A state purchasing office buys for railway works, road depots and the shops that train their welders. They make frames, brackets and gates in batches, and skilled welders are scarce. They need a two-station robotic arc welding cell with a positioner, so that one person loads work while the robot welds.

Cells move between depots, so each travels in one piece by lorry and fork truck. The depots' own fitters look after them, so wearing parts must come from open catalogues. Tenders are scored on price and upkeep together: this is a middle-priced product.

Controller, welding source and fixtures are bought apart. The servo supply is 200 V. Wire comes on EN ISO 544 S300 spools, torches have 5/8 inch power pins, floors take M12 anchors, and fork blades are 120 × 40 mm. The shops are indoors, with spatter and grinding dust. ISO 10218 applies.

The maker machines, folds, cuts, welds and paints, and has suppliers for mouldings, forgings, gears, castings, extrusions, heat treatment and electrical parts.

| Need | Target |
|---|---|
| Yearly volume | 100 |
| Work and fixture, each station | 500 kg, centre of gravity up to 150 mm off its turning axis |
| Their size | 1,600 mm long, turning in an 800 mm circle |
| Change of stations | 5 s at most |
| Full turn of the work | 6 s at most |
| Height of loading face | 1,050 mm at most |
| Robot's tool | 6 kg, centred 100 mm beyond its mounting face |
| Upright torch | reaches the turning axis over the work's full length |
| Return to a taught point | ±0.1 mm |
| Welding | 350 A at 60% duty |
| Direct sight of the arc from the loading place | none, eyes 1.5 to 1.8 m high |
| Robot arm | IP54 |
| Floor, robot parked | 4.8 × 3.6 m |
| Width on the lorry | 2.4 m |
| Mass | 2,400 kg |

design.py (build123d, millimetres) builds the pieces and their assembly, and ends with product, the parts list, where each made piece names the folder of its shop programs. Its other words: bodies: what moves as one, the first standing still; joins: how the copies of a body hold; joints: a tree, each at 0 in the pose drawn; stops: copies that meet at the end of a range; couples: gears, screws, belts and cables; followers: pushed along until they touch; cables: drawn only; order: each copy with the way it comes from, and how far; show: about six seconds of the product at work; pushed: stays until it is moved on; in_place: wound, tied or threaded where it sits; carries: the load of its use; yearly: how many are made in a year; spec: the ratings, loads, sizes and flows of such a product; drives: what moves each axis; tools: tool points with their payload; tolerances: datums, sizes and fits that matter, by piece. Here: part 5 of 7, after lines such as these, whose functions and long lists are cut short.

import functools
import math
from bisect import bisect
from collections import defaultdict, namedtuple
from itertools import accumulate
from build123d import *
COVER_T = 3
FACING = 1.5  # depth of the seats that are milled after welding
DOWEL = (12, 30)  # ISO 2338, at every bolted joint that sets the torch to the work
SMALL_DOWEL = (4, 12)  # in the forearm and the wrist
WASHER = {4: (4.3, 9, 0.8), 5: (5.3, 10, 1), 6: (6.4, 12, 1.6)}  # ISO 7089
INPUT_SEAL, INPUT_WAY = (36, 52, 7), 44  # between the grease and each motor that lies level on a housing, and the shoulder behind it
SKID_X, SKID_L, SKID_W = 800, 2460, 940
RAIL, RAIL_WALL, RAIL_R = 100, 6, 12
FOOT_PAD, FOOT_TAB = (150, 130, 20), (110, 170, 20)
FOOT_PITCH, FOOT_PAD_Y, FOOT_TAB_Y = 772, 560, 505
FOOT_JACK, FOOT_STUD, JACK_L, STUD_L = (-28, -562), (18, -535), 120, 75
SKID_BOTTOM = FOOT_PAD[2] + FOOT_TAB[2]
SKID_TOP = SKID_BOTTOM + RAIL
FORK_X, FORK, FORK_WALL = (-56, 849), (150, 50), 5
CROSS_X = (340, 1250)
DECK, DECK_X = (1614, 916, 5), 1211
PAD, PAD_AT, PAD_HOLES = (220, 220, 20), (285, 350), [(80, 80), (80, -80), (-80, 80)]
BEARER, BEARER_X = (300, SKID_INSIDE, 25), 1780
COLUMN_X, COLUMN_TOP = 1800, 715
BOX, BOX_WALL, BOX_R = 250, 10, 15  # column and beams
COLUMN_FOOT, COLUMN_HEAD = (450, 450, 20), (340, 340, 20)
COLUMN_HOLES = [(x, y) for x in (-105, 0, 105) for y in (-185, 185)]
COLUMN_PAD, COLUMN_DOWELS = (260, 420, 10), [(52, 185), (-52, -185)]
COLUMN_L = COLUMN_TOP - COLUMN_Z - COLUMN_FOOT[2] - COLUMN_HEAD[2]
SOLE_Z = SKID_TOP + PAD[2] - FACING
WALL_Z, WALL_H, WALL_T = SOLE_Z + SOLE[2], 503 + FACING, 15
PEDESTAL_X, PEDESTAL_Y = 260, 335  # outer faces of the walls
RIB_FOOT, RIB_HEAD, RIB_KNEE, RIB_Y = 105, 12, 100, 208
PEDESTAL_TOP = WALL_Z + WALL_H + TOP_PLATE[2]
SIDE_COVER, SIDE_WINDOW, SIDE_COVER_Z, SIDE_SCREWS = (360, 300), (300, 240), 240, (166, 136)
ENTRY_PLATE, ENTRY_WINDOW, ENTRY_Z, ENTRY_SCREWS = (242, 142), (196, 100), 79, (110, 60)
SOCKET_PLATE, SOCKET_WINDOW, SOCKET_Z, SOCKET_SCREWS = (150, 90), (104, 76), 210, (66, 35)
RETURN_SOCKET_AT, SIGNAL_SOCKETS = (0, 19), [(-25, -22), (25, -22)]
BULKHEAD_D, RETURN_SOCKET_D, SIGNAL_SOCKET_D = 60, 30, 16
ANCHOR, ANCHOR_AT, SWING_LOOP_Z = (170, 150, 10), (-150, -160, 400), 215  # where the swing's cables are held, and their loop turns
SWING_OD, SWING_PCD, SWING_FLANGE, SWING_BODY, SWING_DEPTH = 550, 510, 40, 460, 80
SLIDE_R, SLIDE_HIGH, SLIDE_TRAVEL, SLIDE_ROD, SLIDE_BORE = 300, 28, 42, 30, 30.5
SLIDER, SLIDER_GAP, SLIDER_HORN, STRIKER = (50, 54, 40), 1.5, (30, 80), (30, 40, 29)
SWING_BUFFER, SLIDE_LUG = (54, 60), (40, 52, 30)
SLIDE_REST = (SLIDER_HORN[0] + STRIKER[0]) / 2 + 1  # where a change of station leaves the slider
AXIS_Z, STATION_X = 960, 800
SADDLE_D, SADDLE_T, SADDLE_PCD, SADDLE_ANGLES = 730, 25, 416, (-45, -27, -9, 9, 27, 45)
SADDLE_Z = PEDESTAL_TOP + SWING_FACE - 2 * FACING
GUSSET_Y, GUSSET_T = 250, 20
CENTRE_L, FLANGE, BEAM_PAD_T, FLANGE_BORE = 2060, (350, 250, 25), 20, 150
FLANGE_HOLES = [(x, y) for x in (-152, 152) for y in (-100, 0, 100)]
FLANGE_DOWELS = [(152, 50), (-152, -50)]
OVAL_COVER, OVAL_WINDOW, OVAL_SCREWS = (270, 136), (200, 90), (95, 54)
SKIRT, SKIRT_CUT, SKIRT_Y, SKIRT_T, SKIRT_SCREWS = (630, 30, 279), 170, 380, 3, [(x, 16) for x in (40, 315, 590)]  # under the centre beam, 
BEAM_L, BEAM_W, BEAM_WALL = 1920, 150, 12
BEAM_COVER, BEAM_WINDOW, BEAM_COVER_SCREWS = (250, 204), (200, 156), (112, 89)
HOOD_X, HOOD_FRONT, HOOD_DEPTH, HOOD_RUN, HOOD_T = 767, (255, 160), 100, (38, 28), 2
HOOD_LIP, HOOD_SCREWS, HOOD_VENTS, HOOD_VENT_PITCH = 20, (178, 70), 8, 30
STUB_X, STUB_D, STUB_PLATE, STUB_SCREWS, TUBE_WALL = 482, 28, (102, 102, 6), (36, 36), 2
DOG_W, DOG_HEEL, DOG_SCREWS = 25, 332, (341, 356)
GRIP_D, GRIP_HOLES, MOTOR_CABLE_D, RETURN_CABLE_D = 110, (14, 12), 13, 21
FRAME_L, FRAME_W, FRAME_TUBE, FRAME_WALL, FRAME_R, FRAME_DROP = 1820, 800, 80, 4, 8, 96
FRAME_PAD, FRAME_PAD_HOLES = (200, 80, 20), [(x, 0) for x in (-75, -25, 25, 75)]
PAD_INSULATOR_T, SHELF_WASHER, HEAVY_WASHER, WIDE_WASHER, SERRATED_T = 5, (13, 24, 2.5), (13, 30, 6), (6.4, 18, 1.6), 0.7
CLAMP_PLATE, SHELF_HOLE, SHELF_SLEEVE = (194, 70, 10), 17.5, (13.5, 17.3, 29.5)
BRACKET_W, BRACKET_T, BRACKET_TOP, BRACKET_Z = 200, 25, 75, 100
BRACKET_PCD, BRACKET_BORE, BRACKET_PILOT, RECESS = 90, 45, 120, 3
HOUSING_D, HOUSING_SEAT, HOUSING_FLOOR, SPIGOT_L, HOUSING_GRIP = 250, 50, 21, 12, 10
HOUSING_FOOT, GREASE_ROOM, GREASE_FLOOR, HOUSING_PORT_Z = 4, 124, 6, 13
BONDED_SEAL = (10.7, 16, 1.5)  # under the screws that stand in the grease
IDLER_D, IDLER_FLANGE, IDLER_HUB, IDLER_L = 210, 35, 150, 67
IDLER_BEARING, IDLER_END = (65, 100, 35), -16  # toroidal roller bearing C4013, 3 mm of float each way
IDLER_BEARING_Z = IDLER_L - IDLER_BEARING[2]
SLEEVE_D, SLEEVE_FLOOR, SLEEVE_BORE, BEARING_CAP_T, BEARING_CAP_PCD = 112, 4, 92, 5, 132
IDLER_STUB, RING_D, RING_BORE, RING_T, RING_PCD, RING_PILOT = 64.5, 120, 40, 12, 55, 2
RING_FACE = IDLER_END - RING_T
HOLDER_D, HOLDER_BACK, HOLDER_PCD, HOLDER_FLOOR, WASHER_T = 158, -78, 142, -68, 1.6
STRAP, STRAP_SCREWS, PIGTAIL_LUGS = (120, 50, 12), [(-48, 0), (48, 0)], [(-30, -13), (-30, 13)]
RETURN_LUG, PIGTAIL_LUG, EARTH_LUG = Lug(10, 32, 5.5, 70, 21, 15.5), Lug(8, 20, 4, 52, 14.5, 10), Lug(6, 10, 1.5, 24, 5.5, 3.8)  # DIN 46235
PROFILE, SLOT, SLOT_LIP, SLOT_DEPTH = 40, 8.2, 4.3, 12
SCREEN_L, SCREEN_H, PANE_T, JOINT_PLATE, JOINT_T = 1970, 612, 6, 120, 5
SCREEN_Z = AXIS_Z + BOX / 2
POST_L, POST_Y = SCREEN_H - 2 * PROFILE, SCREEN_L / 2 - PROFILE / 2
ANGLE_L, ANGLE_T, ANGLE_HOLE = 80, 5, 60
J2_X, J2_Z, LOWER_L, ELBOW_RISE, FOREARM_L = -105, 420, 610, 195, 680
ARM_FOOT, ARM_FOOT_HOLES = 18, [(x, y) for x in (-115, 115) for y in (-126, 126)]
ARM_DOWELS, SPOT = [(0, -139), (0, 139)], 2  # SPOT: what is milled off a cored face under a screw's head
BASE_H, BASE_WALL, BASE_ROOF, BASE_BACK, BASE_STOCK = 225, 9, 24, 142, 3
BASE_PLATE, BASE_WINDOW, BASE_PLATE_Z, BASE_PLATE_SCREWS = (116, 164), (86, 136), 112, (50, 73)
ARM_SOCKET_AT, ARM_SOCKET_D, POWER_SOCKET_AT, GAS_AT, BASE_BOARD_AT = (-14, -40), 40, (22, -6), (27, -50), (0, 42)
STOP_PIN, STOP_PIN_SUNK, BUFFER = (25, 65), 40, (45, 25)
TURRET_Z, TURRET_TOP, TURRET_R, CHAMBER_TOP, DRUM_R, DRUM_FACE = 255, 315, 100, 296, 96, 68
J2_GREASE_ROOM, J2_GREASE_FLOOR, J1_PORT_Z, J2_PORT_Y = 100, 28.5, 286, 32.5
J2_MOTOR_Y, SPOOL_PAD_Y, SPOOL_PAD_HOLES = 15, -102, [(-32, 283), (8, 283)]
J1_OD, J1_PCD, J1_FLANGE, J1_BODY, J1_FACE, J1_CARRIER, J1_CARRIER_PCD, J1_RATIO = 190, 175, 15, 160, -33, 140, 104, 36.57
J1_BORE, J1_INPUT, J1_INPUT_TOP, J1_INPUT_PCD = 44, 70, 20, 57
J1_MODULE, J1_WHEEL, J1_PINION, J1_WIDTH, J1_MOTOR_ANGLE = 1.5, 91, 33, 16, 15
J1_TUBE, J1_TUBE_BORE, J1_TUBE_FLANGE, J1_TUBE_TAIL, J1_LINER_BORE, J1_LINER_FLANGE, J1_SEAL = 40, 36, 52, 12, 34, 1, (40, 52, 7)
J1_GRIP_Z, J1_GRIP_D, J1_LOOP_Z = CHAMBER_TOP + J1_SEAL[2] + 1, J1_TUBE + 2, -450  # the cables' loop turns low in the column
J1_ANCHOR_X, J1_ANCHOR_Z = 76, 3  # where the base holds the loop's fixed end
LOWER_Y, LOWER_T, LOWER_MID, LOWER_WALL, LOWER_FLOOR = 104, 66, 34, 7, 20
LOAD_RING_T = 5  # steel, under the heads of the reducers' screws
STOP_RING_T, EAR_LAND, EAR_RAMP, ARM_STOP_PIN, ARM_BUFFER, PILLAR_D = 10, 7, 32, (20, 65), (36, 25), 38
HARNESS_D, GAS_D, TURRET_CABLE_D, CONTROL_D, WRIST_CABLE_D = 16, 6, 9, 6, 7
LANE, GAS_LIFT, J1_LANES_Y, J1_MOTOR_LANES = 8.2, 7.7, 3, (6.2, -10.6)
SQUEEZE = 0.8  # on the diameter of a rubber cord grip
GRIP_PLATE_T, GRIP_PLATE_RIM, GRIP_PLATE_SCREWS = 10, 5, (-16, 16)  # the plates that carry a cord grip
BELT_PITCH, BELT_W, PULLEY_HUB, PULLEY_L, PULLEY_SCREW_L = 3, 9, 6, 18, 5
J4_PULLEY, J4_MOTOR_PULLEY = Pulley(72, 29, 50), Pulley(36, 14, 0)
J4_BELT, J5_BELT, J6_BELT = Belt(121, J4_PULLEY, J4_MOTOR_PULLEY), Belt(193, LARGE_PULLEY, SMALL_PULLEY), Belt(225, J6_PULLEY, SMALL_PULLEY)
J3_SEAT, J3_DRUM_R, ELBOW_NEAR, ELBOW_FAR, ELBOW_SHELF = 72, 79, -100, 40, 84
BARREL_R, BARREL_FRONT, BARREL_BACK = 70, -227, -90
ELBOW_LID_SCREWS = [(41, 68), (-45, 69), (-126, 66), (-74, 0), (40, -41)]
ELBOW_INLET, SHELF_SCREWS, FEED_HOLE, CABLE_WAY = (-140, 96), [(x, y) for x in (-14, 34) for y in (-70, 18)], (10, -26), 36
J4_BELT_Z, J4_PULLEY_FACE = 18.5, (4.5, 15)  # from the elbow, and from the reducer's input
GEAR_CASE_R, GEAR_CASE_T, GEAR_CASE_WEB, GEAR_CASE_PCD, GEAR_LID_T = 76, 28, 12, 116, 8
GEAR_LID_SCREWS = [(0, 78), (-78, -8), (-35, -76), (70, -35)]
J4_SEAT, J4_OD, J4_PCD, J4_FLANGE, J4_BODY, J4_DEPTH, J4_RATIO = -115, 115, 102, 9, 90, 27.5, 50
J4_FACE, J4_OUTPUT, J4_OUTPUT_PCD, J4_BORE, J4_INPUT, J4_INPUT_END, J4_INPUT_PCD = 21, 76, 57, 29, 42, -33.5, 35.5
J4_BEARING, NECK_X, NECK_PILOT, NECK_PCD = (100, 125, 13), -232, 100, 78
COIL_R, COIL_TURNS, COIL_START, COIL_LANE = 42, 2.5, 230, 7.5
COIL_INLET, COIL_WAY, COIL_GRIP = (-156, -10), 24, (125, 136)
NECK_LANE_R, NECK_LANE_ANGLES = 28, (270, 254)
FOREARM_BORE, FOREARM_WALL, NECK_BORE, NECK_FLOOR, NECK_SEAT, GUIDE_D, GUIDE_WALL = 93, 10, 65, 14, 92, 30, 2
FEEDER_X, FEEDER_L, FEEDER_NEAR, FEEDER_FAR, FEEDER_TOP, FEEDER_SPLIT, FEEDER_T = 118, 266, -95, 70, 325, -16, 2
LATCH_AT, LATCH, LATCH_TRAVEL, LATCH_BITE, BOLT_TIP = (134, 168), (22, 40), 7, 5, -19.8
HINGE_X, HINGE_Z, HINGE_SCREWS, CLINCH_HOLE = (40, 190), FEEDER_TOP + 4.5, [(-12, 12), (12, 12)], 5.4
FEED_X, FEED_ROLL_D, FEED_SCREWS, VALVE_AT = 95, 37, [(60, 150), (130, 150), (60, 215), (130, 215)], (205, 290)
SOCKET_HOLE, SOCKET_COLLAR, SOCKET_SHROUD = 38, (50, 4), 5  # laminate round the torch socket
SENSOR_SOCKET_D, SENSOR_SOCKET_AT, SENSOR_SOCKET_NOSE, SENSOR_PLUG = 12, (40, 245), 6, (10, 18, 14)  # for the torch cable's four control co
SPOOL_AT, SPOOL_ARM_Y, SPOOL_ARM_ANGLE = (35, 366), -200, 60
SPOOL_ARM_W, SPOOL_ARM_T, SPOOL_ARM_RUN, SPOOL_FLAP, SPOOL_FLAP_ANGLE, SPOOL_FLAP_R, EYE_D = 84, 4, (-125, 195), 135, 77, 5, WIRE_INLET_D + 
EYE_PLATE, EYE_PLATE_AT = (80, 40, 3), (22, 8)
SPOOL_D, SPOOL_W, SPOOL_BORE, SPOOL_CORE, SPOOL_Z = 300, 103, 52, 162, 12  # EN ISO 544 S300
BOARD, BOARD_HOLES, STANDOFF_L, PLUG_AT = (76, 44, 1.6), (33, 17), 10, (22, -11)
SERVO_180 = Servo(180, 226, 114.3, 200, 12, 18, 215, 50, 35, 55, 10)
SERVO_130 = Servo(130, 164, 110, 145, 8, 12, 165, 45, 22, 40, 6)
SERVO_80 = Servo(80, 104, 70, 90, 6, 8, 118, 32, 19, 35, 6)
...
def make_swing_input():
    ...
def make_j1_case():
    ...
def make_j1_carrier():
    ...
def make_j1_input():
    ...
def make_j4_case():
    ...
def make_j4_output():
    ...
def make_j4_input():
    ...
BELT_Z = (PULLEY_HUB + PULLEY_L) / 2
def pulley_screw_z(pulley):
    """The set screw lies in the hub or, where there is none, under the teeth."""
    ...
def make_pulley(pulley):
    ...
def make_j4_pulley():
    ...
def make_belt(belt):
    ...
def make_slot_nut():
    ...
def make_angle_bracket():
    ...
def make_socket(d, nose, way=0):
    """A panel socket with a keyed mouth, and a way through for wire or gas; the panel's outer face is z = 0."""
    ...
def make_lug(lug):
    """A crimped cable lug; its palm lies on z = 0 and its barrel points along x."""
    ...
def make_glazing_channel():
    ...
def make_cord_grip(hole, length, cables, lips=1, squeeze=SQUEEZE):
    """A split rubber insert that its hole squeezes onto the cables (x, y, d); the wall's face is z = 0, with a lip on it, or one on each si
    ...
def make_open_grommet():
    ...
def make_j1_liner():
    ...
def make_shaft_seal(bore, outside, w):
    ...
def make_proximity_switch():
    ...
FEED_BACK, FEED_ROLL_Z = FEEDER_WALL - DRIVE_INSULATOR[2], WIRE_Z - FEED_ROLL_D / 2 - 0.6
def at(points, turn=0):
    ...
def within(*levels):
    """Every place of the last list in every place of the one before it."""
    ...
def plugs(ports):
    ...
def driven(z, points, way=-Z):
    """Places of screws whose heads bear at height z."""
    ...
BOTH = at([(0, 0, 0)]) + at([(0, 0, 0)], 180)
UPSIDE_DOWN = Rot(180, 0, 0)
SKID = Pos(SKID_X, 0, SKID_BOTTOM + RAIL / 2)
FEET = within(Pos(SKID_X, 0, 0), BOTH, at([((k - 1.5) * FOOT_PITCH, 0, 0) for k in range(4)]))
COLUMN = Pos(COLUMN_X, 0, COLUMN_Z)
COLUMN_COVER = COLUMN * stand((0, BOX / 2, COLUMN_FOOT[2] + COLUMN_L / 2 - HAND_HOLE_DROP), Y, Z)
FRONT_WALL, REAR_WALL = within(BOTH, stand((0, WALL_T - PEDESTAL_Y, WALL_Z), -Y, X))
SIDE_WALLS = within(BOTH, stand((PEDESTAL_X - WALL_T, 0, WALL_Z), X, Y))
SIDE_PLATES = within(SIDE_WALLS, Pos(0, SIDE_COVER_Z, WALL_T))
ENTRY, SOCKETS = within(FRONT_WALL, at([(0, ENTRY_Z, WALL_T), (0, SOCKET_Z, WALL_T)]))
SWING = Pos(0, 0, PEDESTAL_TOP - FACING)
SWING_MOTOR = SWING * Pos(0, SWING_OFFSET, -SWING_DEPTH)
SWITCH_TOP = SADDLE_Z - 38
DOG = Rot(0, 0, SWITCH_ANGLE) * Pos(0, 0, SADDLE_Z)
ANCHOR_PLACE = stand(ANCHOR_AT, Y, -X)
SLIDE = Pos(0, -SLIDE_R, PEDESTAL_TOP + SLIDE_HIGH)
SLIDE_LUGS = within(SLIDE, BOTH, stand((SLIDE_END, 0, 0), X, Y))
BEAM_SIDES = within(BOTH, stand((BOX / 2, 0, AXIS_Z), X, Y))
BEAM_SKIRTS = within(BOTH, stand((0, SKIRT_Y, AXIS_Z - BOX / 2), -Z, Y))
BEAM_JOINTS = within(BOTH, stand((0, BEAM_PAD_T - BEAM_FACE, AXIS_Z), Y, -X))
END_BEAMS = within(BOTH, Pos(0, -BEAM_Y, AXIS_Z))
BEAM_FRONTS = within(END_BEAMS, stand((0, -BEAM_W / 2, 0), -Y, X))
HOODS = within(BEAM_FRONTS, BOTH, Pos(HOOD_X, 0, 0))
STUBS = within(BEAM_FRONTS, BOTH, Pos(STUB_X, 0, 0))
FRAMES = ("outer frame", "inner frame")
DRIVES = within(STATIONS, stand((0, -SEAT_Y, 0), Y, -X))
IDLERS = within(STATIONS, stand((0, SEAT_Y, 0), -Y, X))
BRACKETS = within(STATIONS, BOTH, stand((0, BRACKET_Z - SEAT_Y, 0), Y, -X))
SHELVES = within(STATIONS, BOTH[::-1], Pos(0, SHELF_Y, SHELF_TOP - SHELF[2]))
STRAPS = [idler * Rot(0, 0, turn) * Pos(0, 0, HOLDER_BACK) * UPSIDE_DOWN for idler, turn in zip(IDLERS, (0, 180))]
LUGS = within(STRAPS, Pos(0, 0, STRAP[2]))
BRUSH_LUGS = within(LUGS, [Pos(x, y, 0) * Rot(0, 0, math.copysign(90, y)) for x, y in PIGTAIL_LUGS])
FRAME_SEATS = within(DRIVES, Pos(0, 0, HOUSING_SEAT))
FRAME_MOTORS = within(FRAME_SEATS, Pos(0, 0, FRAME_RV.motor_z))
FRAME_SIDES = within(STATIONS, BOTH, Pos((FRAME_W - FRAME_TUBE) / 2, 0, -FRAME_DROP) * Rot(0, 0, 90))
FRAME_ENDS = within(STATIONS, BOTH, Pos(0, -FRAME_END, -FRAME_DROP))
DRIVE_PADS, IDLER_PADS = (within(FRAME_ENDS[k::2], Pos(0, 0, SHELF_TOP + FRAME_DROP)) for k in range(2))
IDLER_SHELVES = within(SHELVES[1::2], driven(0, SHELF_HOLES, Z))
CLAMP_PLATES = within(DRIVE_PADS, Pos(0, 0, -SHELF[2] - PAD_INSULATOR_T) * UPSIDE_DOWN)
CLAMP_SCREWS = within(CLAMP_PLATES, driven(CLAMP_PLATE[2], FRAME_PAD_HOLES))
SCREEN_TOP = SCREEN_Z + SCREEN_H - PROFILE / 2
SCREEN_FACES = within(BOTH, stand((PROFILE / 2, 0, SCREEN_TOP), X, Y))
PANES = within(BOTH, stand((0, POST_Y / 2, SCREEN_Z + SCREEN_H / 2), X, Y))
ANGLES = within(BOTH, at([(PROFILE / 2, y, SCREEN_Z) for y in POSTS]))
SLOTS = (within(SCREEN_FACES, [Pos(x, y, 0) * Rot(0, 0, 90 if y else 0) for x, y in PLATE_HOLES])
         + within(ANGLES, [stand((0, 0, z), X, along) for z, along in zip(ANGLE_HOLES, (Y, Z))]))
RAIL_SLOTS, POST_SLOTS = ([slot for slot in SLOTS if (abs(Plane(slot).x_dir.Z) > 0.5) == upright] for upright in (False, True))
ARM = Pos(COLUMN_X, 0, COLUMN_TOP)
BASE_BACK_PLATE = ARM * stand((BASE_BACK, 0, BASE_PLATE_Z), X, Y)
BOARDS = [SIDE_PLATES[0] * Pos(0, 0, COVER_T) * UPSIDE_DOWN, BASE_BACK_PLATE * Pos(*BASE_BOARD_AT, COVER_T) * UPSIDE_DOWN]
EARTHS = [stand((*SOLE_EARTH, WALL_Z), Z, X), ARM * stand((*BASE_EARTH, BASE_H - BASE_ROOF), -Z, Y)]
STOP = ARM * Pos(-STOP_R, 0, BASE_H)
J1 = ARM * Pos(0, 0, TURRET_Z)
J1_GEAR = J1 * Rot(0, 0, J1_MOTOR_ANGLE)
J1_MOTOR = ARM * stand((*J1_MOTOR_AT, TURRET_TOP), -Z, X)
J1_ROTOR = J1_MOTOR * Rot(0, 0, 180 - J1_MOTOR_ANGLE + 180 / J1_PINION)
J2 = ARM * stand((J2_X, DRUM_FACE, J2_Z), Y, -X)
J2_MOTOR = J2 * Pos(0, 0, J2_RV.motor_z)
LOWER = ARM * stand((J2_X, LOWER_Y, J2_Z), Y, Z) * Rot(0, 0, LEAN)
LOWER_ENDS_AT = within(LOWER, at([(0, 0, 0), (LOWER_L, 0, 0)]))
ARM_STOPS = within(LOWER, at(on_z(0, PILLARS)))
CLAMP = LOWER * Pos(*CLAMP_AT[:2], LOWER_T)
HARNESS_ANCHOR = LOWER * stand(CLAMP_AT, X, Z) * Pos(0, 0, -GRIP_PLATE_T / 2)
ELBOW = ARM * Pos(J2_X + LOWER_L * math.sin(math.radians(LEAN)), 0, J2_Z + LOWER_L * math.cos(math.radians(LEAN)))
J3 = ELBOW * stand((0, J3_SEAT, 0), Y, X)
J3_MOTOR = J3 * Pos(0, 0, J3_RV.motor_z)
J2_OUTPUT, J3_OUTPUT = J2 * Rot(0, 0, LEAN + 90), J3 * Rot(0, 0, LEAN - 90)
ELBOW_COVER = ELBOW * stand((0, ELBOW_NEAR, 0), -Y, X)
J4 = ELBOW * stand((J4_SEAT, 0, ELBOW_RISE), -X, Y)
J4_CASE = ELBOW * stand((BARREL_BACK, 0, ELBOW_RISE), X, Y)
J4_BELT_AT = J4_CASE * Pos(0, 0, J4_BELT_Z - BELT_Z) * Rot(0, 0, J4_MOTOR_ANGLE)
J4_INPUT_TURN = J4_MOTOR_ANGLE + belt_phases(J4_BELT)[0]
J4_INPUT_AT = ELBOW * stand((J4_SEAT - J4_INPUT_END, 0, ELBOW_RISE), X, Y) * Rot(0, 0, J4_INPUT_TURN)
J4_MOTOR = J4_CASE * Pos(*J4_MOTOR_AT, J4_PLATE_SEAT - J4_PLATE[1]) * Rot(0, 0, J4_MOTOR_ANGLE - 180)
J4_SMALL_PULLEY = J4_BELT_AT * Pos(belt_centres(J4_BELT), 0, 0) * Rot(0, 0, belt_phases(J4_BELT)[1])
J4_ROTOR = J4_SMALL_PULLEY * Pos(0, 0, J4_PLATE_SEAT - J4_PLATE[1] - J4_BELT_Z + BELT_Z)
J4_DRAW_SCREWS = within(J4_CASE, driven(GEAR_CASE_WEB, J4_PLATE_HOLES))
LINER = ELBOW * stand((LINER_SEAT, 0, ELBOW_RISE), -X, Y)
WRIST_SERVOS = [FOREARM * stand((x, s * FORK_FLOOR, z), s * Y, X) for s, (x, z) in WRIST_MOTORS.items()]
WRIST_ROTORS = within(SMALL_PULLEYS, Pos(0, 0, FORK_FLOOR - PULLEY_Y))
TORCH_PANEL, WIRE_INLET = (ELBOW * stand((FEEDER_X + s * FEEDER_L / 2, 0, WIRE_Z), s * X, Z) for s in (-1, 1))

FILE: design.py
TORCH_SOCKET = TORCH_PANEL * Pos(0, 0, SOCKET_COLLAR[1]) * Rot(0, 0, 180)
SENSOR_SOCKET = ELBOW * stand((FEEDER_X - FEEDER_L / 2, *SENSOR_SOCKET_AT), -X, -Z)
HINGES = within(ELBOW, at([(x, FEEDER_SPLIT, FEEDER_TOP) for x in HINGE_X]))
LID_LATCH = ELBOW * stand((LATCH_AT[0], FEEDER_NEAR, LATCH_AT[1]), -Y, X)
FEED_ROLL = ELBOW * stand((FEED_X, 10, FEED_ROLL_Z), -Y)
SPOOL = ARM * stand((SPOOL_AT[0], SPOOL_ARM_Y, SPOOL_AT[1]), -Y, X)
SPOOL_SCREWS = shifted(SPOOL_PAD_HOLES, SPOOL_AT)
SPOOL_FLAP_AT = SPOOL * Rot(0, 0, SPOOL_ARM_ANGLE) * Pos(SPOOL_ARM_RUN[1], 0, SPOOL_FLAP_R) * Rot(0, -SPOOL_FLAP_ANGLE, 0)
WIRE_EYE = SPOOL_FLAP_AT * Pos(SPOOL_Z + SPOOL_W / 2, 0, -SPOOL_FLAP_R - SPOOL_ARM_T - EYE_PLATE[2]) * UPSIDE_DOWN

# the cables in each cord grip, as x, y and diameter
SWING_LANES = [(x, y, MOTOR_CABLE_D if y < 0 else RETURN_CABLE_D) for x, y in corners(GRIP_HOLES)]
HARNESS_LANES = [(0, -LANE, HARNESS_D), (0, LANE, HARNESS_D), (GAS_LIFT, 0, GAS_D)]
J1_LANES = [(y, J1_LANES_Y - x, d) for x, y, d in HARNESS_LANES] + [(s * J1_MOTOR_LANES[0], J1_MOTOR_LANES[1], TURRET_CABLE_D) for s in (-1, 1)]
COIL_LANES = [(s * COIL_LANE / 2, 0, WRIST_CABLE_D) for s in (-1, 1)]
NECK_LANES = [(0, 0, GUIDE_D - SQUEEZE)] + [(*polar(NECK_LANE_R, angle), WRIST_CABLE_D) for angle in NECK_LANE_ANGLES]

# each motor: size, place, the place of its rotor, and the body that carries it
MOTORS = {
    "Swing": (SERVO_180, SWING_MOTOR, SWING_MOTOR, "skid"),
    "Outer frame": (SERVO_130, FRAME_MOTORS[0], FRAME_MOTORS[0], "H"),
    "Inner frame": (SERVO_130, FRAME_MOTORS[1], FRAME_MOTORS[1], "H"),
    "J1": (SERVO_130, J1_MOTOR, J1_ROTOR, "turret"),
    "J2": (SERVO_130, J2_MOTOR, J2_MOTOR, "turret"),
    "J3": (SERVO_80, J3_MOTOR, J3_MOTOR, "elbow"),
    "J4": (SERVO_60, J4_MOTOR, J4_ROTOR, "elbow"),
    "J5": (SERVO_40, WRIST_SERVOS[0], WRIST_ROTORS[0], "forearm"),
    "J6": (SERVO_40, WRIST_SERVOS[1], WRIST_ROTORS[1], "forearm"),
}
FRAME_ROTORS, WRIST_ROTOR_BODIES = ("Outer frame rotor", "Inner frame rotor"), ("J5 rotor", "J6 rotor")

Copy = namedtuple("Copy", "name body place shape")
COPIES, SCREWS, DOWELS = defaultdict(list), {}, {}


def fit(name, shape, body, *places):
    """Copies of a piece, which ride on one body or are shared out evenly among several."""
    places, bodies = within(*places), body if isinstance(body, tuple) else (body,)
    for k, place in enumerate(places):
        COPIES[name].append(Copy(f"{name}-{k + 1}", bodies[k * len(bodies) // len(places)], place, shape))
    return [place * shape for place in places]


def screws(name, size, body, *places):
    SCREWS[name] = size
    return fit(name, make_screw(size), body, *places)


def dowels(name, size, body, *places, sunk=None):
    """Pins across a joint, whose face is at z = 0 of each place; half of each lies under that face, or sunk."""
    DOWELS[name] = "ISO2338 {}x{}".format(*size)
    return fit(name, make_dowel(*size), body, *places, Pos(0, 0, -(sunk or size[1] / 2)))


def motors(name, size, make):
    """One part of all the motors of a size."""
    mine = {axis: motor for axis, motor in MOTORS.items() if motor[0] is size}
    if make is make_rotor:
        return fit(name, make(size), tuple(f"{axis} rotor" for axis in mine), [motor[2] for motor in mine.values()])
    return fit(name, make(size), tuple(motor[3] for motor in mine.values()), [motor[1] for motor in mine.values()])


def motor_screws(s):
    return driven(-s.flange, circle_of(4, s.pcd), Z)


def nuts_behind(panel, high):
    return Pos(0, 0, -panel - high)


def set_screw(tip, pulley):
    """The place of a pulley's screw, whose tip bears at that radius."""
    return stand((tip + PULLEY_SCREW_L, 0, pulley_screw_z(pulley)), X)


if __name__ == "__main__":
    assembly = Compound(children=[
        *fit("Side rail", make_side_rail(), "skid", SKID, [Location(), UPSIDE_DOWN], Pos(0, (RAIL - SKID_W) / 2, 0)),  # Side rail
        *fit("End rail", make_end_rail(), "skid", SKID, BOTH, at([((SKID_L - RAIL) / 2, 0, 0)], 90)),  # End rail
        *fit("Cross tube", make_cross_tube(), "skid", SKID, at([(x - SKID_X, 0, 0) for x in CROSS_X], 90)),  # Cross tube
        *fit("Fork tube", make_fork_tube(), "skid", SKID, at([(x - SKID_X, 0, 0) for x in FORK_X], 90)),  # Fork tube
        *fit("Column bearer", make_column_bearer(), "skid", Pos(BEARER_X, 0, SKID_TOP - BEARER[2])),  # Column bearer
        *fit("Deck", make_deck(), "skid", Pos(DECK_X, 0, SKID_TOP)),  # Deck
        *fit("Column pad", make_column_pad(), "skid", Pos(COLUMN_X, 0, SKID_TOP)),  # Column pad
        *fit("Pedestal pad", make_pedestal_pad(), "skid", BOTH, at([(*PAD_AT, SKID_TOP)]) + at([(-PAD_AT[0], PAD_AT[1], SKID_TOP)], 90)),  # Pedestal pad
        *fit("Foot tab", make_foot_tab(), "skid", FEET, Pos(0, -FOOT_TAB_Y, FOOT_PAD[2])),  # Foot tab
        *fit("Foot pad", make_foot_pad(), "skid", FEET, Pos(0, -FOOT_PAD_Y, 0)),  # Foot pad
        *fit("Foot stud", make_pin(12, STUD_L, 0.6), "skid", FEET, Pos(*FOOT_STUD, STUD_L + 3)),  # Foot stud
        *fit("Foot nut", make_nut(12, 18, 10.8), "skid", FEET, Pos(*FOOT_STUD, SKID_BOTTOM)),  # Foot nut
        *screws("Jack screw", f"ISO4026 M20x{JACK_L}", "skid", FEET, Pos(*FOOT_JACK, FOOT_PAD[2] + JACK_L)),  # Jack screw
        *fit("Jack nut", make_nut(20, 30, 18), "skid", FEET, Pos(*FOOT_JACK, SKID_BOTTOM)),  # Jack nut
        *fit("Column foot", make_column_foot(), "skid", COLUMN),  # Column foot
        *fit("Column tube", make_column_tube(), "skid", COLUMN * Pos(0, 0, COLUMN_FOOT[2] + COLUMN_L / 2) * Rot(0, -90, 0)),  # Column tube
        *fit("Column head", make_column_head(), "skid", ARM * Pos(0, 0, -COLUMN_HEAD[2])),  # Column head
        *fit("Column cover", make_beam_cover(), "skid", COLUMN_COVER),  # Column cover
        *screws("Column cover screw", "ISO7380 M6x12", "skid", COLUMN_COVER, driven(COVER_T, corners(BEAM_COVER_SCREWS))),  # Column cover screw
        *screws("Column screw", "ISO4762 M16x35", "skid", COLUMN, driven(COLUMN_FOOT[2] - 12, COLUMN_HOLES)),  # Column screw
        *dowels("Column dowel", DOWEL, "skid", COLUMN, driven(0, COLUMN_DOWELS), sunk=COLUMN_PAD[2]),  # Column dowel

        *fit("Pedestal sole", make_pedestal_sole(), "skid", Pos(0, 0, SOLE_Z)),  # Pedestal sole
        *fit("Front wall", make_front_wall(), "skid", FRONT_WALL),  # Front wall
        *fit("Rear wall", make_rear_wall(), "skid", REAR_WALL),  # Rear wall
        *fit("Side wall", make_side_wall(), "skid", SIDE_WALLS),  # Side wall
        *fit("Rib", make_rib(), "skid", BOTH, [stand((x, PEDESTAL_Y, WALL_Z), X, Y) for x in (-PEDESTAL_X, PEDESTAL_X - WALL_T)]),  # Rib
        *fit("Lifting rib", make_lifting_rib(), "skid", BOTH, [stand((PEDESTAL_X, s * RIB_Y + WALL_T / 2, WALL_Z), -Y, X) for s in (-1, 1)]),  # Lifting rib
        *fit("Top plate", make_top_plate(), "skid", Pos(0, 0, WALL_Z + WALL_H)),  # Top plate
        *screws("Sole screw", "ISO4762 M16x30", "skid", driven(WALL_Z - 17, SOLE_HOLES)),  # Sole screw
        *dowels("Sole dowel", DOWEL, "skid", driven(SOLE_Z + FACING, SOLE_DOWELS)),  # Sole dowel
        *fit("Cable anchor", make_cable_anchor(), "skid", ANCHOR_PLACE * Pos(0, 0, -ANCHOR[2])),  # Cable anchor
        *fit("Stop lug", make_stop_lug(), "skid", SLIDE_LUGS),  # Stop lug
        *fit("Stop rod", make_stop_rod(), "skid", SLIDE * stand((0, 0, 0), X)),  # Stop rod
        *screws("Stop rod screw", "ISO4026 M8x8", "skid", SLIDE_LUGS, stand((0, SLIDE_ROD / 2 + 8, SLIDE_LUG[2] / 2), Y)),  # Stop rod screw
        *fit("Swing buffer", make_ring(SLIDE_ROD - 0.5, *SWING_BUFFER), "skid", SLIDE_LUGS, Pos(0, 0, -SWING_BUFFER[1])),  # Swing buffer
        *fit("Stop slider", make_stop_slider(), "stop slider", SLIDE * stand((SLIDE_REST, SLIDER[2] / 2, 0), -Y, X)),  # Stop slider
        *fit("Board cover", make_board_cover(), "skid", SIDE_PLATES[0]),  # Board cover
        *fit("Side cover", make_side_cover(), "skid", SIDE_PLATES[1]),  # Side cover
        *fit("Entry plate", make_entry_plate(), "skid", ENTRY),  # Entry plate
        *fit("Socket plate", make_socket_plate(), "skid", SOCKETS),  # Socket plate
        *screws("Pedestal cover screw", "ISO7380 M6x16", "skid", [plate * seat for plate, half in ((SIDE_PLATES[0], SIDE_SCREWS), (SIDE_PLATES[1], SIDE_SCREWS), (SOCKETS, SOCKET_SCREWS)) for seat in driven(COVER_T, corners(half))]),  # Pedestal cover screw
        *fit("Entry plate washer", make_ring(6.4, 11, SERRATED_T), "skid", ENTRY, driven(COVER_T, corners(ENTRY_SCREWS))),  # Entry plate washer
        *screws("Entry plate screw", "ISO7380 M6x16", "skid", ENTRY, driven(COVER_T + SERRATED_T, corners(ENTRY_SCREWS))),  # Entry plate screw
        *fit("Bulkhead connector", make_socket(BULKHEAD_D, 8), "skid", ENTRY * Pos(0, 0, COVER_T)),  # Bulkhead connector
        *fit("Bulkhead connector nut", make_nut(BULKHEAD_D, 67, 8), "skid", ENTRY * Pos(0, 0, -8)),  # Bulkhead connector nut
        *fit("Return socket", make_socket(RETURN_SOCKET_D, 32), "skid", SOCKETS * Pos(*RETURN_SOCKET_AT, COVER_T)),  # Return socket
        *fit("Return socket nut", make_nut(RETURN_SOCKET_D, 34, 6), "skid", SOCKETS * Pos(*RETURN_SOCKET_AT, -6)),  # Return socket nut
        *fit("Signal socket", make_socket(SIGNAL_SOCKET_D, 8), "skid", SOCKETS, at(on_z(COVER_T, SIGNAL_SOCKETS))),  # Signal socket
        *fit("Signal socket nut", make_nut(SIGNAL_SOCKET_D, 19, 4), "skid", SOCKETS, at(on_z(-4, SIGNAL_SOCKETS))),  # Signal socket nut
        *fit("Standoff", make_ring(3, 4.2, STANDOFF_L), "skid", BOARDS, at(on_z(0, corners(BOARD_HOLES)))),  # Standoff
        *fit("Backup board", make_backup_board(), "skid", BOARDS, Pos(0, 0, STANDOFF_L)),  # Backup board
        *screws("Board screw", "ISO4762 M3x6", "skid", BOARDS, driven(STANDOFF_L + BOARD[2], corners(BOARD_HOLES))),  # Board screw
        *fit("Earth lug", make_lug(EARTH_LUG), "skid", EARTHS),  # Earth lug
        *fit("Earth washer", make_ring(6.4, 11, SERRATED_T), "skid", EARTHS, Pos(0, 0, EARTH_LUG.thick)),  # Earth washer
        *screws("Earth screw", "ISO4762 M6x12", "skid", EARTHS, Pos(0, 0, EARTH_LUG.thick + SERRATED_T)),  # Earth screw
        *fit("Station switch", make_proximity_switch(), "skid", at(on_z(SWITCH_TOP, SWITCHES))),  # Station switch
        *fit("Switch nut", make_nut(12, 18, 6), "skid", at(on_z(PEDESTAL_TOP, SWITCHES))),  # Switch nut
        *fit("Swing gearhead case", make_swing_case(), "skid", SWING),  # Swing gearhead case
        *fit("Swing gearhead output", make_swing_output(), "H", SWING),  # Swing gearhead output
        *fit("Swing gearhead input", make_swing_input(), "Swing rotor", SWING_MOTOR),  # Swing gearhead input
        *screws("Gearhead screw", "ISO4762 M16x65", "skid", SWING, driven(SWING_FLANGE, circle_of(12, SWING_PCD))),  # Gearhead screw
        *fit("Gearhead plug", make_grease_plug(), "skid", SWING, plugs(SWING_PORTS)),  # Gearhead plug
        *screws("Swing motor screw", "ISO4762 M12x35", "skid", SWING_MOTOR, motor_screws(SERVO_180)),  # Swing motor screw

        *motors("Stator 180", SERVO_180, make_stator),  # Stator 180
        *motors("Rotor 180", SERVO_180, make_rotor),  # Rotor 180
        *motors("Brake 180", SERVO_180, make_brake),  # Brake 180
        *motors("Encoder 180", SERVO_180, make_encoder),  # Encoder 180
        *motors("Stator 130", SERVO_130, make_stator),  # Stator 130
        *motors("Rotor 130", SERVO_130, make_rotor),  # Rotor 130
        *motors("Brake 130", SERVO_130, make_brake),  # Brake 130
        *motors("Encoder 130", SERVO_130, make_encoder),  # Encoder 130
        *motors("Stator 80", SERVO_80, make_stator),  # Stator 80
        *motors("Rotor 80", SERVO_80, make_rotor),  # Rotor 80
        *motors("Brake 80", SERVO_80, make_brake),  # Brake 80
        *motors("Encoder 80", SERVO_80, make_encoder),  # Encoder 80
        *motors("Stator 60", SERVO_60, make_stator),  # Stator 60
        *motors("Rotor 60", SERVO_60, make_rotor),  # Rotor 60
        *motors("Brake 60", SERVO_60, make_brake),  # Brake 60
        *motors("Encoder 60", SERVO_60, make_encoder),  # Encoder 60
        *motors("Stator 40", SERVO_40, make_stator),  # Stator 40
        *motors("Rotor 40", SERVO_40, make_rotor),  # Rotor 40
        *motors("Brake 40", SERVO_40, make_brake),  # Brake 40
        *motors("Encoder 40", SERVO_40, make_encoder),  # Encoder 40

        *fit("Saddle", make_saddle(), "H", Pos(0, 0, SADDLE_Z)),  # Saddle
        *screws("Saddle screw", "ISO4762 M12x35", "H", driven(SADDLE_Z + SADDLE_T - 13, SADDLE_HOLES)),  # Saddle screw
        *fit("Swing striker", make_swing_striker(), "H", Pos(0, SLIDE_R, SADDLE_Z - STRIKER[2])),  # Swing striker
        *fit("Station dog", make_station_dog(), "H", DOG),  # Station dog
        *screws("Dog screw", "ISO4762 M6x30", "H", DOG, driven(-15, [(r, 0) for r in DOG_SCREWS], Z)),  # Dog screw
        *fit("Centre beam", make_centre_beam(), "H", at([(0, 0, AXIS_Z)], 90)),  # Centre beam
        *fit("Cable grip", make_cord_grip(GRIP_D, BOX_WALL, SWING_LANES, 2), ("H", "skid"), [Pos(0, 0, AXIS_Z - BOX / 2 + BOX_WALL), ANCHOR_PLACE]),  # Cable grip
        *fit("Saddle gusset", make_saddle_gusset(), "H", BOTH, [stand((BOX / 2, s * GUSSET_Y + GUSSET_T / 2, SADDLE_Z + SADDLE_T), -Y, X) for s in (-1, 1)]),  # Saddle gusset
        *fit("Oval cover", make_oval_cover(), "H", BEAM_SIDES),  # Oval cover
        *screws("Oval cover screw", "ISO7380 M5x12", "H", BEAM_SIDES, driven(COVER_T, corners(OVAL_SCREWS))),  # Oval cover screw
        *fit("Beam skirt", make_beam_skirt(), "H", BEAM_SKIRTS),  # Beam skirt
        *screws("Skirt screw", "ISO7380 M6x12", "H", BEAM_SKIRTS, driven(SKIRT_T, SKIRT_SCREWS)),  # Skirt screw
        *fit("Beam flange", make_beam_flange(), "H", BEAM_JOINTS),  # Beam flange
        *fit("Beam pad", make_beam_pad(), "H", BEAM_JOINTS, Pos(0, 0, -BEAM_PAD_T)),  # Beam pad
        *screws("Beam screw", "ISO4762 M16x25", "H", BEAM_JOINTS, driven(FLANGE[2] - 17, FLANGE_HOLES)),  # Beam screw
        *dowels("Beam dowel", DOWEL, "H", BEAM_JOINTS, driven(0, FLANGE_DOWELS)),  # Beam dowel
        *fit("End beam", make_end_beam(), "H", END_BEAMS),  # End beam
        *fit("Beam cover", make_beam_cover(), "H", BEAM_FRONTS),  # Beam cover
        *screws("Beam cover screw", "ISO7380 M6x12", "H", BEAM_FRONTS, driven(COVER_T, corners(BEAM_COVER_SCREWS))),  # Beam cover screw

        *fit("End cap", make_end_cap(), "H", END_BEAMS, BOTH, stand((BEAM_L / 2, 0, 0), X, Y)),  # End cap
        *screws("End cap screw", "ISO10642 M6x25", "H", END_BEAMS, [Location(), UPSIDE_DOWN], driven(BOX / 2, CAP_HOLES)),  # End cap screw
        *fit("Motor hood", make_motor_hood(), "H", HOODS, Pos(0, 0, HOOD_DEPTH) * UPSIDE_DOWN),  # Motor hood
        *screws("Hood screw", "ISO7380 M5x12", "H", HOODS, driven(HOOD_T, corners(HOOD_SCREWS))),  # Hood screw
        *fit("Guard rail", make_guard_rail(), "H", BOTH, Pos(0, 0, AXIS_Z)),  # Guard rail
        *fit("Guard stub", make_guard_stub(), "H", STUBS, Pos(0, 0, STUB_PLATE[2])),  # Guard stub
        *fit("Stub plate", make_stub_plate(), "H", STUBS),  # Stub plate
        *screws("Stub screw", "ISO10642 M8x16", "H", STUBS, driven(STUB_PLATE[2], corners(STUB_SCREWS))),  # Stub screw

        *fit("Drive housing", make_drive_housing(), "H", DRIVES),  # Drive housing
        *fit("Housing seal", make_shaft_seal(*INPUT_SEAL), "H", DRIVES, Pos(0, 0, GREASE_FLOOR) * UPSIDE_DOWN),  # Housing seal
        *fit("Bonded seal", make_ring(*BONDED_SEAL), "H", DRIVES, driven(HOUSING_GRIP - BONDED_SEAL[2], DRIVE_HOLES)),  # Bonded seal
        *screws("Drive housing screw", "ISO4762 M10x20", "H", DRIVES, driven(HOUSING_GRIP, DRIVE_HOLES)),  # Drive housing screw
        *fit("Housing plug", make_grease_plug(), "H", DRIVES, plugs(HOUSING_PORTS)),  # Housing plug
        *fit("Frame reducer case", make_rv_case(FRAME_RV), "H", FRAME_SEATS),  # Frame reducer case
        *fit("Frame reducer output", make_rv_output(FRAME_RV), FRAMES, FRAME_SEATS),  # Frame reducer output
        *fit("Frame reducer input", make_rv_input(FRAME_RV), FRAME_ROTORS, FRAME_SEATS),  # Frame reducer input
        *screws("Frame reducer screw", "ISO4762 M8x35", "H", FRAME_SEATS, driven(FRAME_RV.flange, circle_of(12, FRAME_RV.pcd, 0))),  # Frame reducer screw
        *screws("Frame motor screw", "ISO4762 M8x25", "H", FRAME_MOTORS, motor_screws(SERVO_130)),  # Frame motor screw
        *fit("Idler housing", make_idler_housing(), "H", IDLERS),  # Idler housing
        *screws("Idler housing screw", "ISO4762 M10x20", "H", IDLERS, driven(HOUSING_GRIP, DRIVE_HOLES)),  # Idler housing screw
        *fit("Bearing sleeve", make_bearing_sleeve(), "H", IDLERS, Pos(0, 0, IDLER_BEARING_Z)),  # Bearing sleeve
        *fit("Bearing cap", make_bearing_cap(), "H", IDLERS, Pos(0, 0, IDLER_L)),  # Bearing cap
        *screws("Bearing cap screw", "ISO7380 M6x16", "H", IDLERS, driven(IDLER_L + BEARING_CAP_T, circle_of(4, BEARING_CAP_PCD, 0))),  # Bearing cap screw
        *fit("Idler bearing outer", make_race(IDLER_BEARING, True), "H", IDLERS, Pos(0, 0, IDLER_BEARING_Z)),  # Idler bearing outer
        *fit("Idler bearing inner", make_race(IDLER_BEARING, False), FRAMES, IDLERS, Pos(0, 0, IDLER_BEARING_Z)),  # Idler bearing inner
        *fit("Idler shaft", make_idler_shaft(), FRAMES, IDLERS),  # Idler shaft
        *fit("Idler spacer", make_idler_spacer(), FRAMES, IDLERS, Pos(0, 0, IDLER_END + RING_PILOT)),  # Idler spacer
        *fit("Return ring", make_return_ring(), FRAMES, IDLERS),  # Return ring
        *screws("Ring screw", "ISO4762 M4x16", FRAMES, IDLERS, driven(RING_FACE + 5, circle_of(4, RING_PCD), Z)),  # Ring screw
        *fit("Brush holder", make_brush_holder(), "H", IDLERS),  # Brush holder
        *fit("Holder washer", make_ring(6.4, 12, WASHER_T), "H", IDLERS, driven(HOLDER_BACK, circle_of(4, HOLDER_PCD), Z)),  # Holder washer
        *screws("Holder screw", "ISO4762 M6x80", "H", IDLERS, driven(HOLDER_BACK - WASHER_T, circle_of(4, HOLDER_PCD), Z)),  # Holder screw
        *fit("Brush", make_brush(), "H", IDLERS, at(on_z(RING_FACE, BRUSHES))),  # Brush
        *fit("Brush spring", make_brush_spring(), "H", IDLERS, at(on_z(HOLDER_FLOOR, BRUSHES))),  # Brush spring
        *fit("Brush strap", make_brush_strap(), "H", STRAPS),  # Brush strap
        *screws("Strap screw", "ISO4762 M6x20", "H", STRAPS, driven(STRAP[2] - 7, STRAP_SCREWS)),  # Strap screw
        *fit("Brush lug", make_lug(PIGTAIL_LUG), "H", BRUSH_LUGS),  # Brush lug
        *fit("Brush lug washer", make_ring(8.4, 16, WASHER_T), "H", BRUSH_LUGS, Pos(0, 0, PIGTAIL_LUG.thick)),  # Brush lug washer
        *screws("Brush lug screw", "ISO4762 M8x16", "H", BRUSH_LUGS, Pos(0, 0, PIGTAIL_LUG.thick + WASHER_T)),  # Brush lug screw
        *fit("Return lug", make_lug(RETURN_LUG), "H", LUGS),  # Return lug
        *fit("Lug washer", make_ring(10.5, 20, 2), "H", LUGS, Pos(0, 0, RETURN_LUG.thick)),  # Lug washer
        *screws("Lug screw", "ISO4762 M10x20", "H", LUGS, Pos(0, 0, RETURN_LUG.thick + 2)),  # Lug screw
        *fit("Bracket", make_bracket(), FRAMES, BRACKETS),  # Bracket
        *screws("Bracket screw", "ISO4762 M12x30", FRAMES, BRACKETS, driven(BRACKET_T - 13, circle_of(8, BRACKET_PCD, 0))),  # Bracket screw
        *dowels("Bracket dowel", FRAME_RV.dowel, FRAMES, FRAME_SEATS, driven(FRAME_RV.face, [rv_dowel(FRAME_RV)])),  # Bracket dowel
        *fit("Bracket shelf", make_bracket_shelf(), FRAMES, SHELVES),  # Bracket shelf
        *fit("Shelf bush", make_shelf_bush(), FRAMES, CLAMP_PLATES, driven(-SHELF_SLEEVE[2], FRAME_PAD_HOLES)),  # Shelf bush
        *fit("Clamp insulator", make_pad_insulator(), FRAMES, CLAMP_PLATES, Pos(0, 0, -PAD_INSULATOR_T)),  # Clamp insulator
        *fit("Clamp plate", make_clamp_plate(), FRAMES, CLAMP_PLATES),  # Clamp plate
        *fit("Drive shelf washer", make_ring(*SHELF_WASHER), FRAMES, CLAMP_SCREWS),  # Drive shelf washer
        *screws("Drive shelf screw", "ISO4762 M12x55", FRAMES, CLAMP_SCREWS, Pos(0, 0, SHELF_WASHER[2])),  # Drive shelf screw
        *fit("Idler shelf washer", make_ring(*HEAVY_WASHER), FRAMES, IDLER_SHELVES),  # Idler shelf washer
        *screws("Idler shelf screw", "ISO4762 M12x45", FRAMES, IDLER_SHELVES, Pos(0, 0, HEAVY_WASHER[2])),  # Idler shelf screw
        *fit("Pad insulator", make_pad_insulator(), FRAMES, DRIVE_PADS),  # Pad insulator
        *fit("Drive pad", make_drive_pad(), FRAMES, DRIVE_PADS, Pos(0, 0, PAD_INSULATOR_T)),  # Drive pad
        *fit("Idler pad", make_idler_pad(), FRAMES, IDLER_PADS),  # Idler pad
        *fit("Frame side", make_frame_side(), FRAMES, FRAME_SIDES),  # Frame side
        *fit("Frame end", make_frame_end(), FRAMES, FRAME_ENDS),  # Frame end
        *fit("Side strip", make_side_strip(), FRAMES, FRAME_SIDES, Pos(0, 0, FRAME_TUBE / 2)),  # Side strip
        *fit("End strip", make_end_strip(), FRAMES, FRAME_ENDS, Pos(0, 0, FRAME_TUBE / 2)),  # End strip

        *fit("Screen rail", make_screen_rail(), "H", [stand((0, 0, z), Y) for z in (SCREEN_Z + PROFILE / 2, SCREEN_TOP)]),  # Screen rail
        *fit("Screen post", make_screen_post(), "H", at([(0, y, SCREEN_Z + SCREEN_H / 2) for y in POSTS])),  # Screen post
        *fit("Screen pane", make_screen_pane(), "H", PANES, Pos(0, 0, -PANE_T / 2)),  # Screen pane
        *fit("Glazing channel", make_glazing_channel(), "H", PANES),  # Glazing channel
        *fit("Corner plate", make_corner_plate(), "H", SCREEN_FACES, at([(-POST_Y, 0, 0)]) + at([(POST_Y, 0, 0)], -90)),  # Corner plate
        *fit("Tee plate", make_tee_plate(), "H", SCREEN_FACES),  # Tee plate
        *fit("Angle bracket", make_angle_bracket(), "H", ANGLES),  # Angle bracket
        *fit("Rail nut", make_slot_nut(), "H", RAIL_SLOTS, Pos(0, 0, -SLOT_LIP)),  # Rail nut
        *fit("Post nut", make_slot_nut(), "H", POST_SLOTS, Pos(0, 0, -SLOT_LIP)),  # Post nut
        *screws("Screen screw", "ISO7380 M6x16", "H", SLOTS, Pos(0, 0, JOINT_T)),  # Screen screw
        *screws("Angle screw", "ISO7380 M6x12", "H", ANGLES, Pos(ANGLE_HOLE, 0, ANGLE_T)),  # Angle screw

        *fit("Arm base", make_arm_base(), "skid", ARM),  # Arm base
        *screws("Arm foot screw", "ISO4762 M16x35", "skid", ARM, driven(ARM_FOOT, ARM_FOOT_HOLES)),  # Arm foot screw
        *dowels("Arm dowel", DOWEL, "skid", ARM, driven(0, ARM_DOWELS)),  # Arm dowel
        *fit("Connector plate", make_connector_plate(), "skid", BASE_BACK_PLATE),  # Connector plate
        *fit("Connector plate washer", make_ring(5.3, 10, SERRATED_T), "skid", BASE_BACK_PLATE, driven(COVER_T, corners(BASE_PLATE_SCREWS))),  # Connector plate washer
        *screws("Connector plate screw", "ISO7380 M5x12", "skid", BASE_BACK_PLATE, driven(COVER_T + SERRATED_T, corners(BASE_PLATE_SCREWS))),  # Connector plate screw
        *fit("Arm connector", make_socket(ARM_SOCKET_D, 14), "skid", BASE_BACK_PLATE * Pos(*ARM_SOCKET_AT, COVER_T)),  # Arm connector
        *fit("Arm connector nut", make_nut(ARM_SOCKET_D, 45, 6), "skid", BASE_BACK_PLATE * Pos(*ARM_SOCKET_AT, -6)),  # Arm connector nut
        *fit("Welding socket", make_socket(RETURN_SOCKET_D, 10), "skid", BASE_BACK_PLATE * Pos(*POWER_SOCKET_AT, COVER_T)),  # Welding socket
        *fit("Welding socket nut", make_nut(RETURN_SOCKET_D, 34, 6), "skid", BASE_BACK_PLATE * Pos(*POWER_SOCKET_AT, -6)),  # Welding socket nut
        *fit("Gas coupling", make_socket(SIGNAL_SOCKET_D, 14, 4), "skid", BASE_BACK_PLATE * Pos(*GAS_AT, COVER_T)),  # Gas coupling
        *fit("Gas coupling nut", make_nut(SIGNAL_SOCKET_D, 19, 4), "skid", BASE_BACK_PLATE * Pos(*GAS_AT, -4)),  # Gas coupling nut
        *dowels("Stop pin", STOP_PIN, "skid", STOP, sunk=STOP_PIN_SUNK),  # Stop pin
        *fit("Buffer", make_ring(STOP_PIN[0] - 0.5, *BUFFER), "skid", STOP),  # Buffer
        *fit("J1 cable tube", make_j1_cable_tube(), "skid", ARM * Pos(0, 0, J1_TUBE_Z)),  # J1 cable tube
        *fit("J1 liner", make_j1_liner(), "skid", ARM * Pos(0, 0, J1_TUBE_Z)),  # J1 liner
        *fit("J1 reducer carrier", make_j1_carrier(), "skid", J1),  # J1 reducer carrier
        *fit("J1 reducer case", make_j1_case(), "turret", J1),  # J1 reducer case
        *fit("J1 reducer input", make_j1_input(), "J1 gear", J1_GEAR),  # J1 reducer input
        *screws("J1 carrier screw", "ISO4762 M10x35", "skid", ARM, driven(BASE_H - BASE_ROOF + SPOT, J1_CARRIER_HOLES, Z)),  # J1 carrier screw
        *screws("J1 case screw", "ISO4762 M8x30", "turret", J1, driven(-J1_FLANGE, J1_CASE_HOLES, Z)),  # J1 case screw
        *fit("J1 wheel", make_j1_wheel(), "J1 gear", J1_GEAR * Pos(0, 0, J1_INPUT_TOP)),  # J1 wheel
        *screws("J1 wheel screw", "ISO4762 M5x20", "J1 gear", J1_GEAR, driven(J1_INPUT_TOP + J1_WIDTH - 5.5, circle_of(6, J1_INPUT_PCD))),  # J1 wheel screw
        *fit("J1 pinion", make_j1_pinion(), "J1 rotor", J1_ROTOR * Pos(0, 0, SERVO_130.reach - J1_WIDTH - 2)),  # J1 pinion
        *fit("J1 seal", make_shaft_seal(*J1_SEAL), "turret", ARM * Pos(0, 0, CHAMBER_TOP)),  # J1 seal
        *fit("J1 anchor", make_j1_anchor(), "skid", ARM * Pos(J1_ANCHOR_X, 0, J1_ANCHOR_Z)),  # J1 anchor
        *screws("J1 anchor screw", "ISO7380 M5x20", "skid", ARM, seats(J1_ANCHOR_HOLES, -X)),  # J1 anchor screw
        *fit("J1 cord grip", make_cord_grip(J1_GRIP_D, J1_GRIP_L, J1_LANES, 0), ("turret", "skid"), ARM, at([(0, 0, TURRET_TOP), (J1_ANCHOR_X, 0, J1_ANCHOR_Z + J1_GRIP_L)])),  # J1 cord grip
        *fit("Turret", make_turret(), "turret", ARM),  # Turret
        *fit("Turret plug", make_grease_plug(), "turret", ARM, plugs(TURRET_PORTS)),  # Turret plug
        *fit("J2 seal", make_shaft_seal(*INPUT_SEAL), "turret", ARM * stand((J2_X, J2_GREASE_FLOOR, J2_Z), -Y)),  # J2 seal
        *screws("Turret motor screw", "ISO4762 M8x22", "turret", [J1_MOTOR, J2_MOTOR], motor_screws(SERVO_130)),  # Turret motor screw
        *fit("J2 reducer case", make_rv_case(J2_RV), "turret", J2),  # J2 reducer case
        *fit("J2 reducer output", make_rv_output(J2_RV), "lower arm", J2_OUTPUT),  # J2 reducer output
        *fit("J2 reducer input", make_rv_input(J2_RV), "J2 rotor", J2),  # J2 reducer input
        *fit("J2 stop ring", make_j2_stop_ring(), "turret", J2 * Pos(0, 0, J2_RV.flange)),  # J2 stop ring
        *screws("J2 case screw", "ISO4762 M8x40", "turret", J2, driven(J2_RV.flange + STOP_RING_T, circle_of(12, J2_RV.pcd, 0))),  # J2 case screw

        *fit("Lower arm", make_lower_arm(), "lower arm", LOWER),  # Lower arm
        *dowels("Shoulder dowel", J2_RV.dowel, "lower arm", J2_OUTPUT, driven(J2_RV.face, [rv_dowel(J2_RV)])),  # Shoulder dowel
        *fit("Elbow dowel", make_relieved_pin(), "lower arm", J3_OUTPUT * Rot(0, 0, RV_DOWEL_ANGLE) * Pos(J3_RV.dowel_r, 0, J3_RV.face)),  # Elbow dowel
        *dowels("Arm stop pin", ARM_STOP_PIN, "lower arm", ARM_STOPS, UPSIDE_DOWN, sunk=STOP_PIN_SUNK),  # Arm stop pin
        *fit("Arm buffer", make_ring(ARM_STOP_PIN[0] - 0.5, *ARM_BUFFER), "lower arm", ARM_STOPS, UPSIDE_DOWN),  # Arm buffer
        *fit("Shoulder load ring", make_shoulder_load_ring(), "lower arm", LOWER * Pos(0, 0, LOWER_FLOOR)),  # Shoulder load ring
        *fit("Elbow load ring", make_elbow_load_ring(), "lower arm", LOWER * Pos(LOWER_L, 0, LOWER_FLOOR)),  # Elbow load ring
        *screws("Shoulder screw", "ISO4762 M12x40", "lower arm", LOWER, driven(LOWER_FLOOR + LOAD_RING_T, circle_of(8, J2_RV.tip_pcd, 0))),  # Shoulder screw
        *screws("Elbow screw", "ISO4762 M10x40", "lower arm", LOWER_ENDS_AT[1], driven(LOWER_FLOOR + LOAD_RING_T, circle_of(8, J3_RV.tip_pcd, 0))),  # Elbow screw
        *fit("Shoulder cap", make_shoulder_cap(), "lower arm", LOWER * Pos(0, 0, LOWER_T)),  # Shoulder cap
        *fit("Elbow cap", make_elbow_cap(), "lower arm", LOWER * Pos(LOWER_L, 0, LOWER_T)),  # Elbow cap
        *fit("Grommet", make_open_grommet(), "lower arm", LOWER_ENDS_AT, Pos(0, 0, LOWER_T)),  # Grommet
        *fit("Clamp cap", make_clamp_cap(), "lower arm", CLAMP),  # Clamp cap
        *fit("Harness anchor", make_harness_anchor(), "lower arm", HARNESS_ANCHOR),  # Harness anchor
        *fit("Harness grip", make_cord_grip(CABLE_WAY, GRIP_PLATE_T, HARNESS_LANES), "lower arm", HARNESS_ANCHOR * Pos(0, 0, GRIP_PLATE_T)),  # Harness grip
        *screws("Harness anchor screw", "ISO7380 M5x12", "lower arm", CLAMP, driven(COVER_T, [(0, y) for y in GRIP_PLATE_SCREWS])),  # Harness anchor screw
        *screws("Cap screw", "ISO7380 M4x12", "lower arm", LOWER, [seat for cap, about in ARM_CAPS for seat in driven(LOWER_T + COVER_T, circle_of(4, cap[2], about=about))]),  # Cap screw

        *fit("J3 reducer case", make_rv_case(J3_RV), "elbow", J3),  # J3 reducer case
        *fit("J3 reducer output", make_rv_output(J3_RV), "lower arm", J3_OUTPUT),  # J3 reducer output
        *fit("J3 reducer input", make_rv_input(J3_RV), "J3 rotor", J3),  # J3 reducer input
        *fit("J3 plug", make_grease_plug(), "elbow", J3, plugs(rv_ports(J3_RV))),  # J3 plug
        *fit("J3 stop ring", make_j3_stop_ring(), "elbow", J3 * Pos(0, 0, J3_RV.flange)),  # J3 stop ring
        *screws("J3 case screw", "ISO4762 M6x40", "elbow", J3, driven(J3_RV.flange + STOP_RING_T, circle_of(12, J3_RV.pcd, 0))),  # J3 case screw
        *screws("J3 motor screw", "ISO4762 M6x20", "elbow", J3_MOTOR, motor_screws(SERVO_80)),  # J3 motor screw
        *fit("Elbow", make_elbow(), "elbow", ELBOW),  # Elbow
        *fit("Elbow cord grip", make_cord_grip(CABLE_WAY, 8, HARNESS_LANES), "elbow", ELBOW * stand((ELBOW_INLET[0], ELBOW_FAR, ELBOW_INLET[1]), Y, -Z)),  # Elbow cord grip
        *fit("Coil grip", make_cord_grip(COIL_WAY, COIL_GRIP[1] - COIL_GRIP[0], COIL_LANES, 0, 2 * SQUEEZE), "elbow", ELBOW * Pos(*COIL_INLET, COIL_GRIP[1])),  # Coil grip
        *fit("Elbow cover", make_elbow_cover(), "elbow", ELBOW_COVER),  # Elbow cover
        *screws("Elbow cover screw", "ISO7380 M4x12", "elbow", ELBOW_COVER, driven(6, ELBOW_LID_SCREWS)),  # Elbow cover screw
        *fit("J4 reducer case", make_j4_case(), "elbow", J4),  # J4 reducer case
        *fit("J4 reducer output", make_j4_output(), "forearm", J4),  # J4 reducer output
        *fit("J4 reducer input", make_j4_input(), "J4 input", J4 * Rot(0, 0, -J4_INPUT_TURN)),  # J4 reducer input
        *screws("J4 case screw", "ISO4762 M4x20", "elbow", J4, driven(J4_FLANGE, circle_of(12, J4_PCD))),  # J4 case screw
        *fit("J4 bearing outer", make_race(J4_BEARING, True), "elbow", ELBOW * stand((BARREL_FRONT + J4_BEARING[2], 0, ELBOW_RISE), -X)),  # J4 bearing outer
        *fit("J4 bearing inner", make_race(J4_BEARING, False), "forearm", ELBOW * stand((BARREL_FRONT + J4_BEARING[2], 0, ELBOW_RISE), -X)),  # J4 bearing inner
        *fit("Gear case", make_gear_case(), "elbow", J4_CASE),  # Gear case
        *screws("Gear case screw", "ISO4762 M5x16", "elbow", J4_CASE, driven(GEAR_CASE_WEB - 6, circle_of(4, GEAR_CASE_PCD, 0))),  # Gear case screw
        *fit("J4 motor plate", make_j4_motor_plate(), "elbow", J4_MOTOR),  # J4 motor plate
        *screws("J4 motor screw", "ISO4762 M4x12", "elbow", J4_MOTOR, motor_screws(SERVO_60)),  # J4 motor screw
        *fit("J4 plate washer", make_ring(*WASHER[4]), "elbow", J4_DRAW_SCREWS),  # J4 plate washer
        *screws("J4 plate screw", "ISO4762 M4x12", "elbow", J4_DRAW_SCREWS, Pos(0, 0, WASHER[4][2])),  # J4 plate screw
        *fit("J4 pulley", make_j4_pulley(), "J4 input", J4_INPUT_AT),  # J4 pulley
        *screws("J4 pulley screw", "ISO4762 M3x20", "J4 input", J4_INPUT_AT, driven(J4_PULLEY_FACE[1], circle_of(6, J4_INPUT_PCD))),  # J4 pulley screw
        *fit("J4 motor pulley", make_pulley(J4_MOTOR_PULLEY), "J4 rotor", J4_SMALL_PULLEY),  # J4 motor pulley
        *screws("J4 key screw", "ISO4026 M3x5", "J4 rotor", J4_SMALL_PULLEY, set_screw(SERVO_60.shaft / 2 + 0.4 * SERVO_60.key, J4_MOTOR_PULLEY)),  # J4 key screw
        *fit("J4 belt", make_belt(J4_BELT), "elbow", J4_BELT_AT * Pos(0, 0, BELT_Z)),  # J4 belt
        *dowels("Gear lid dowel", SMALL_DOWEL, "elbow", J4_CASE, driven(GEAR_CASE_T, GEAR_LID_DOWELS)),  # Gear lid dowel
        *fit("Gear lid", make_gear_lid(), "elbow", J4_CASE * Pos(0, 0, GEAR_CASE_T)),  # Gear lid
        *screws("Gear lid screw", "ISO7380 M4x16", "elbow", J4_CASE, driven(GEAR_CASE_T + GEAR_LID_T, GEAR_LID_SCREWS)),  # Gear lid screw
        *fit("Cable liner", make_cable_liner(), "elbow", LINER),  # Cable liner
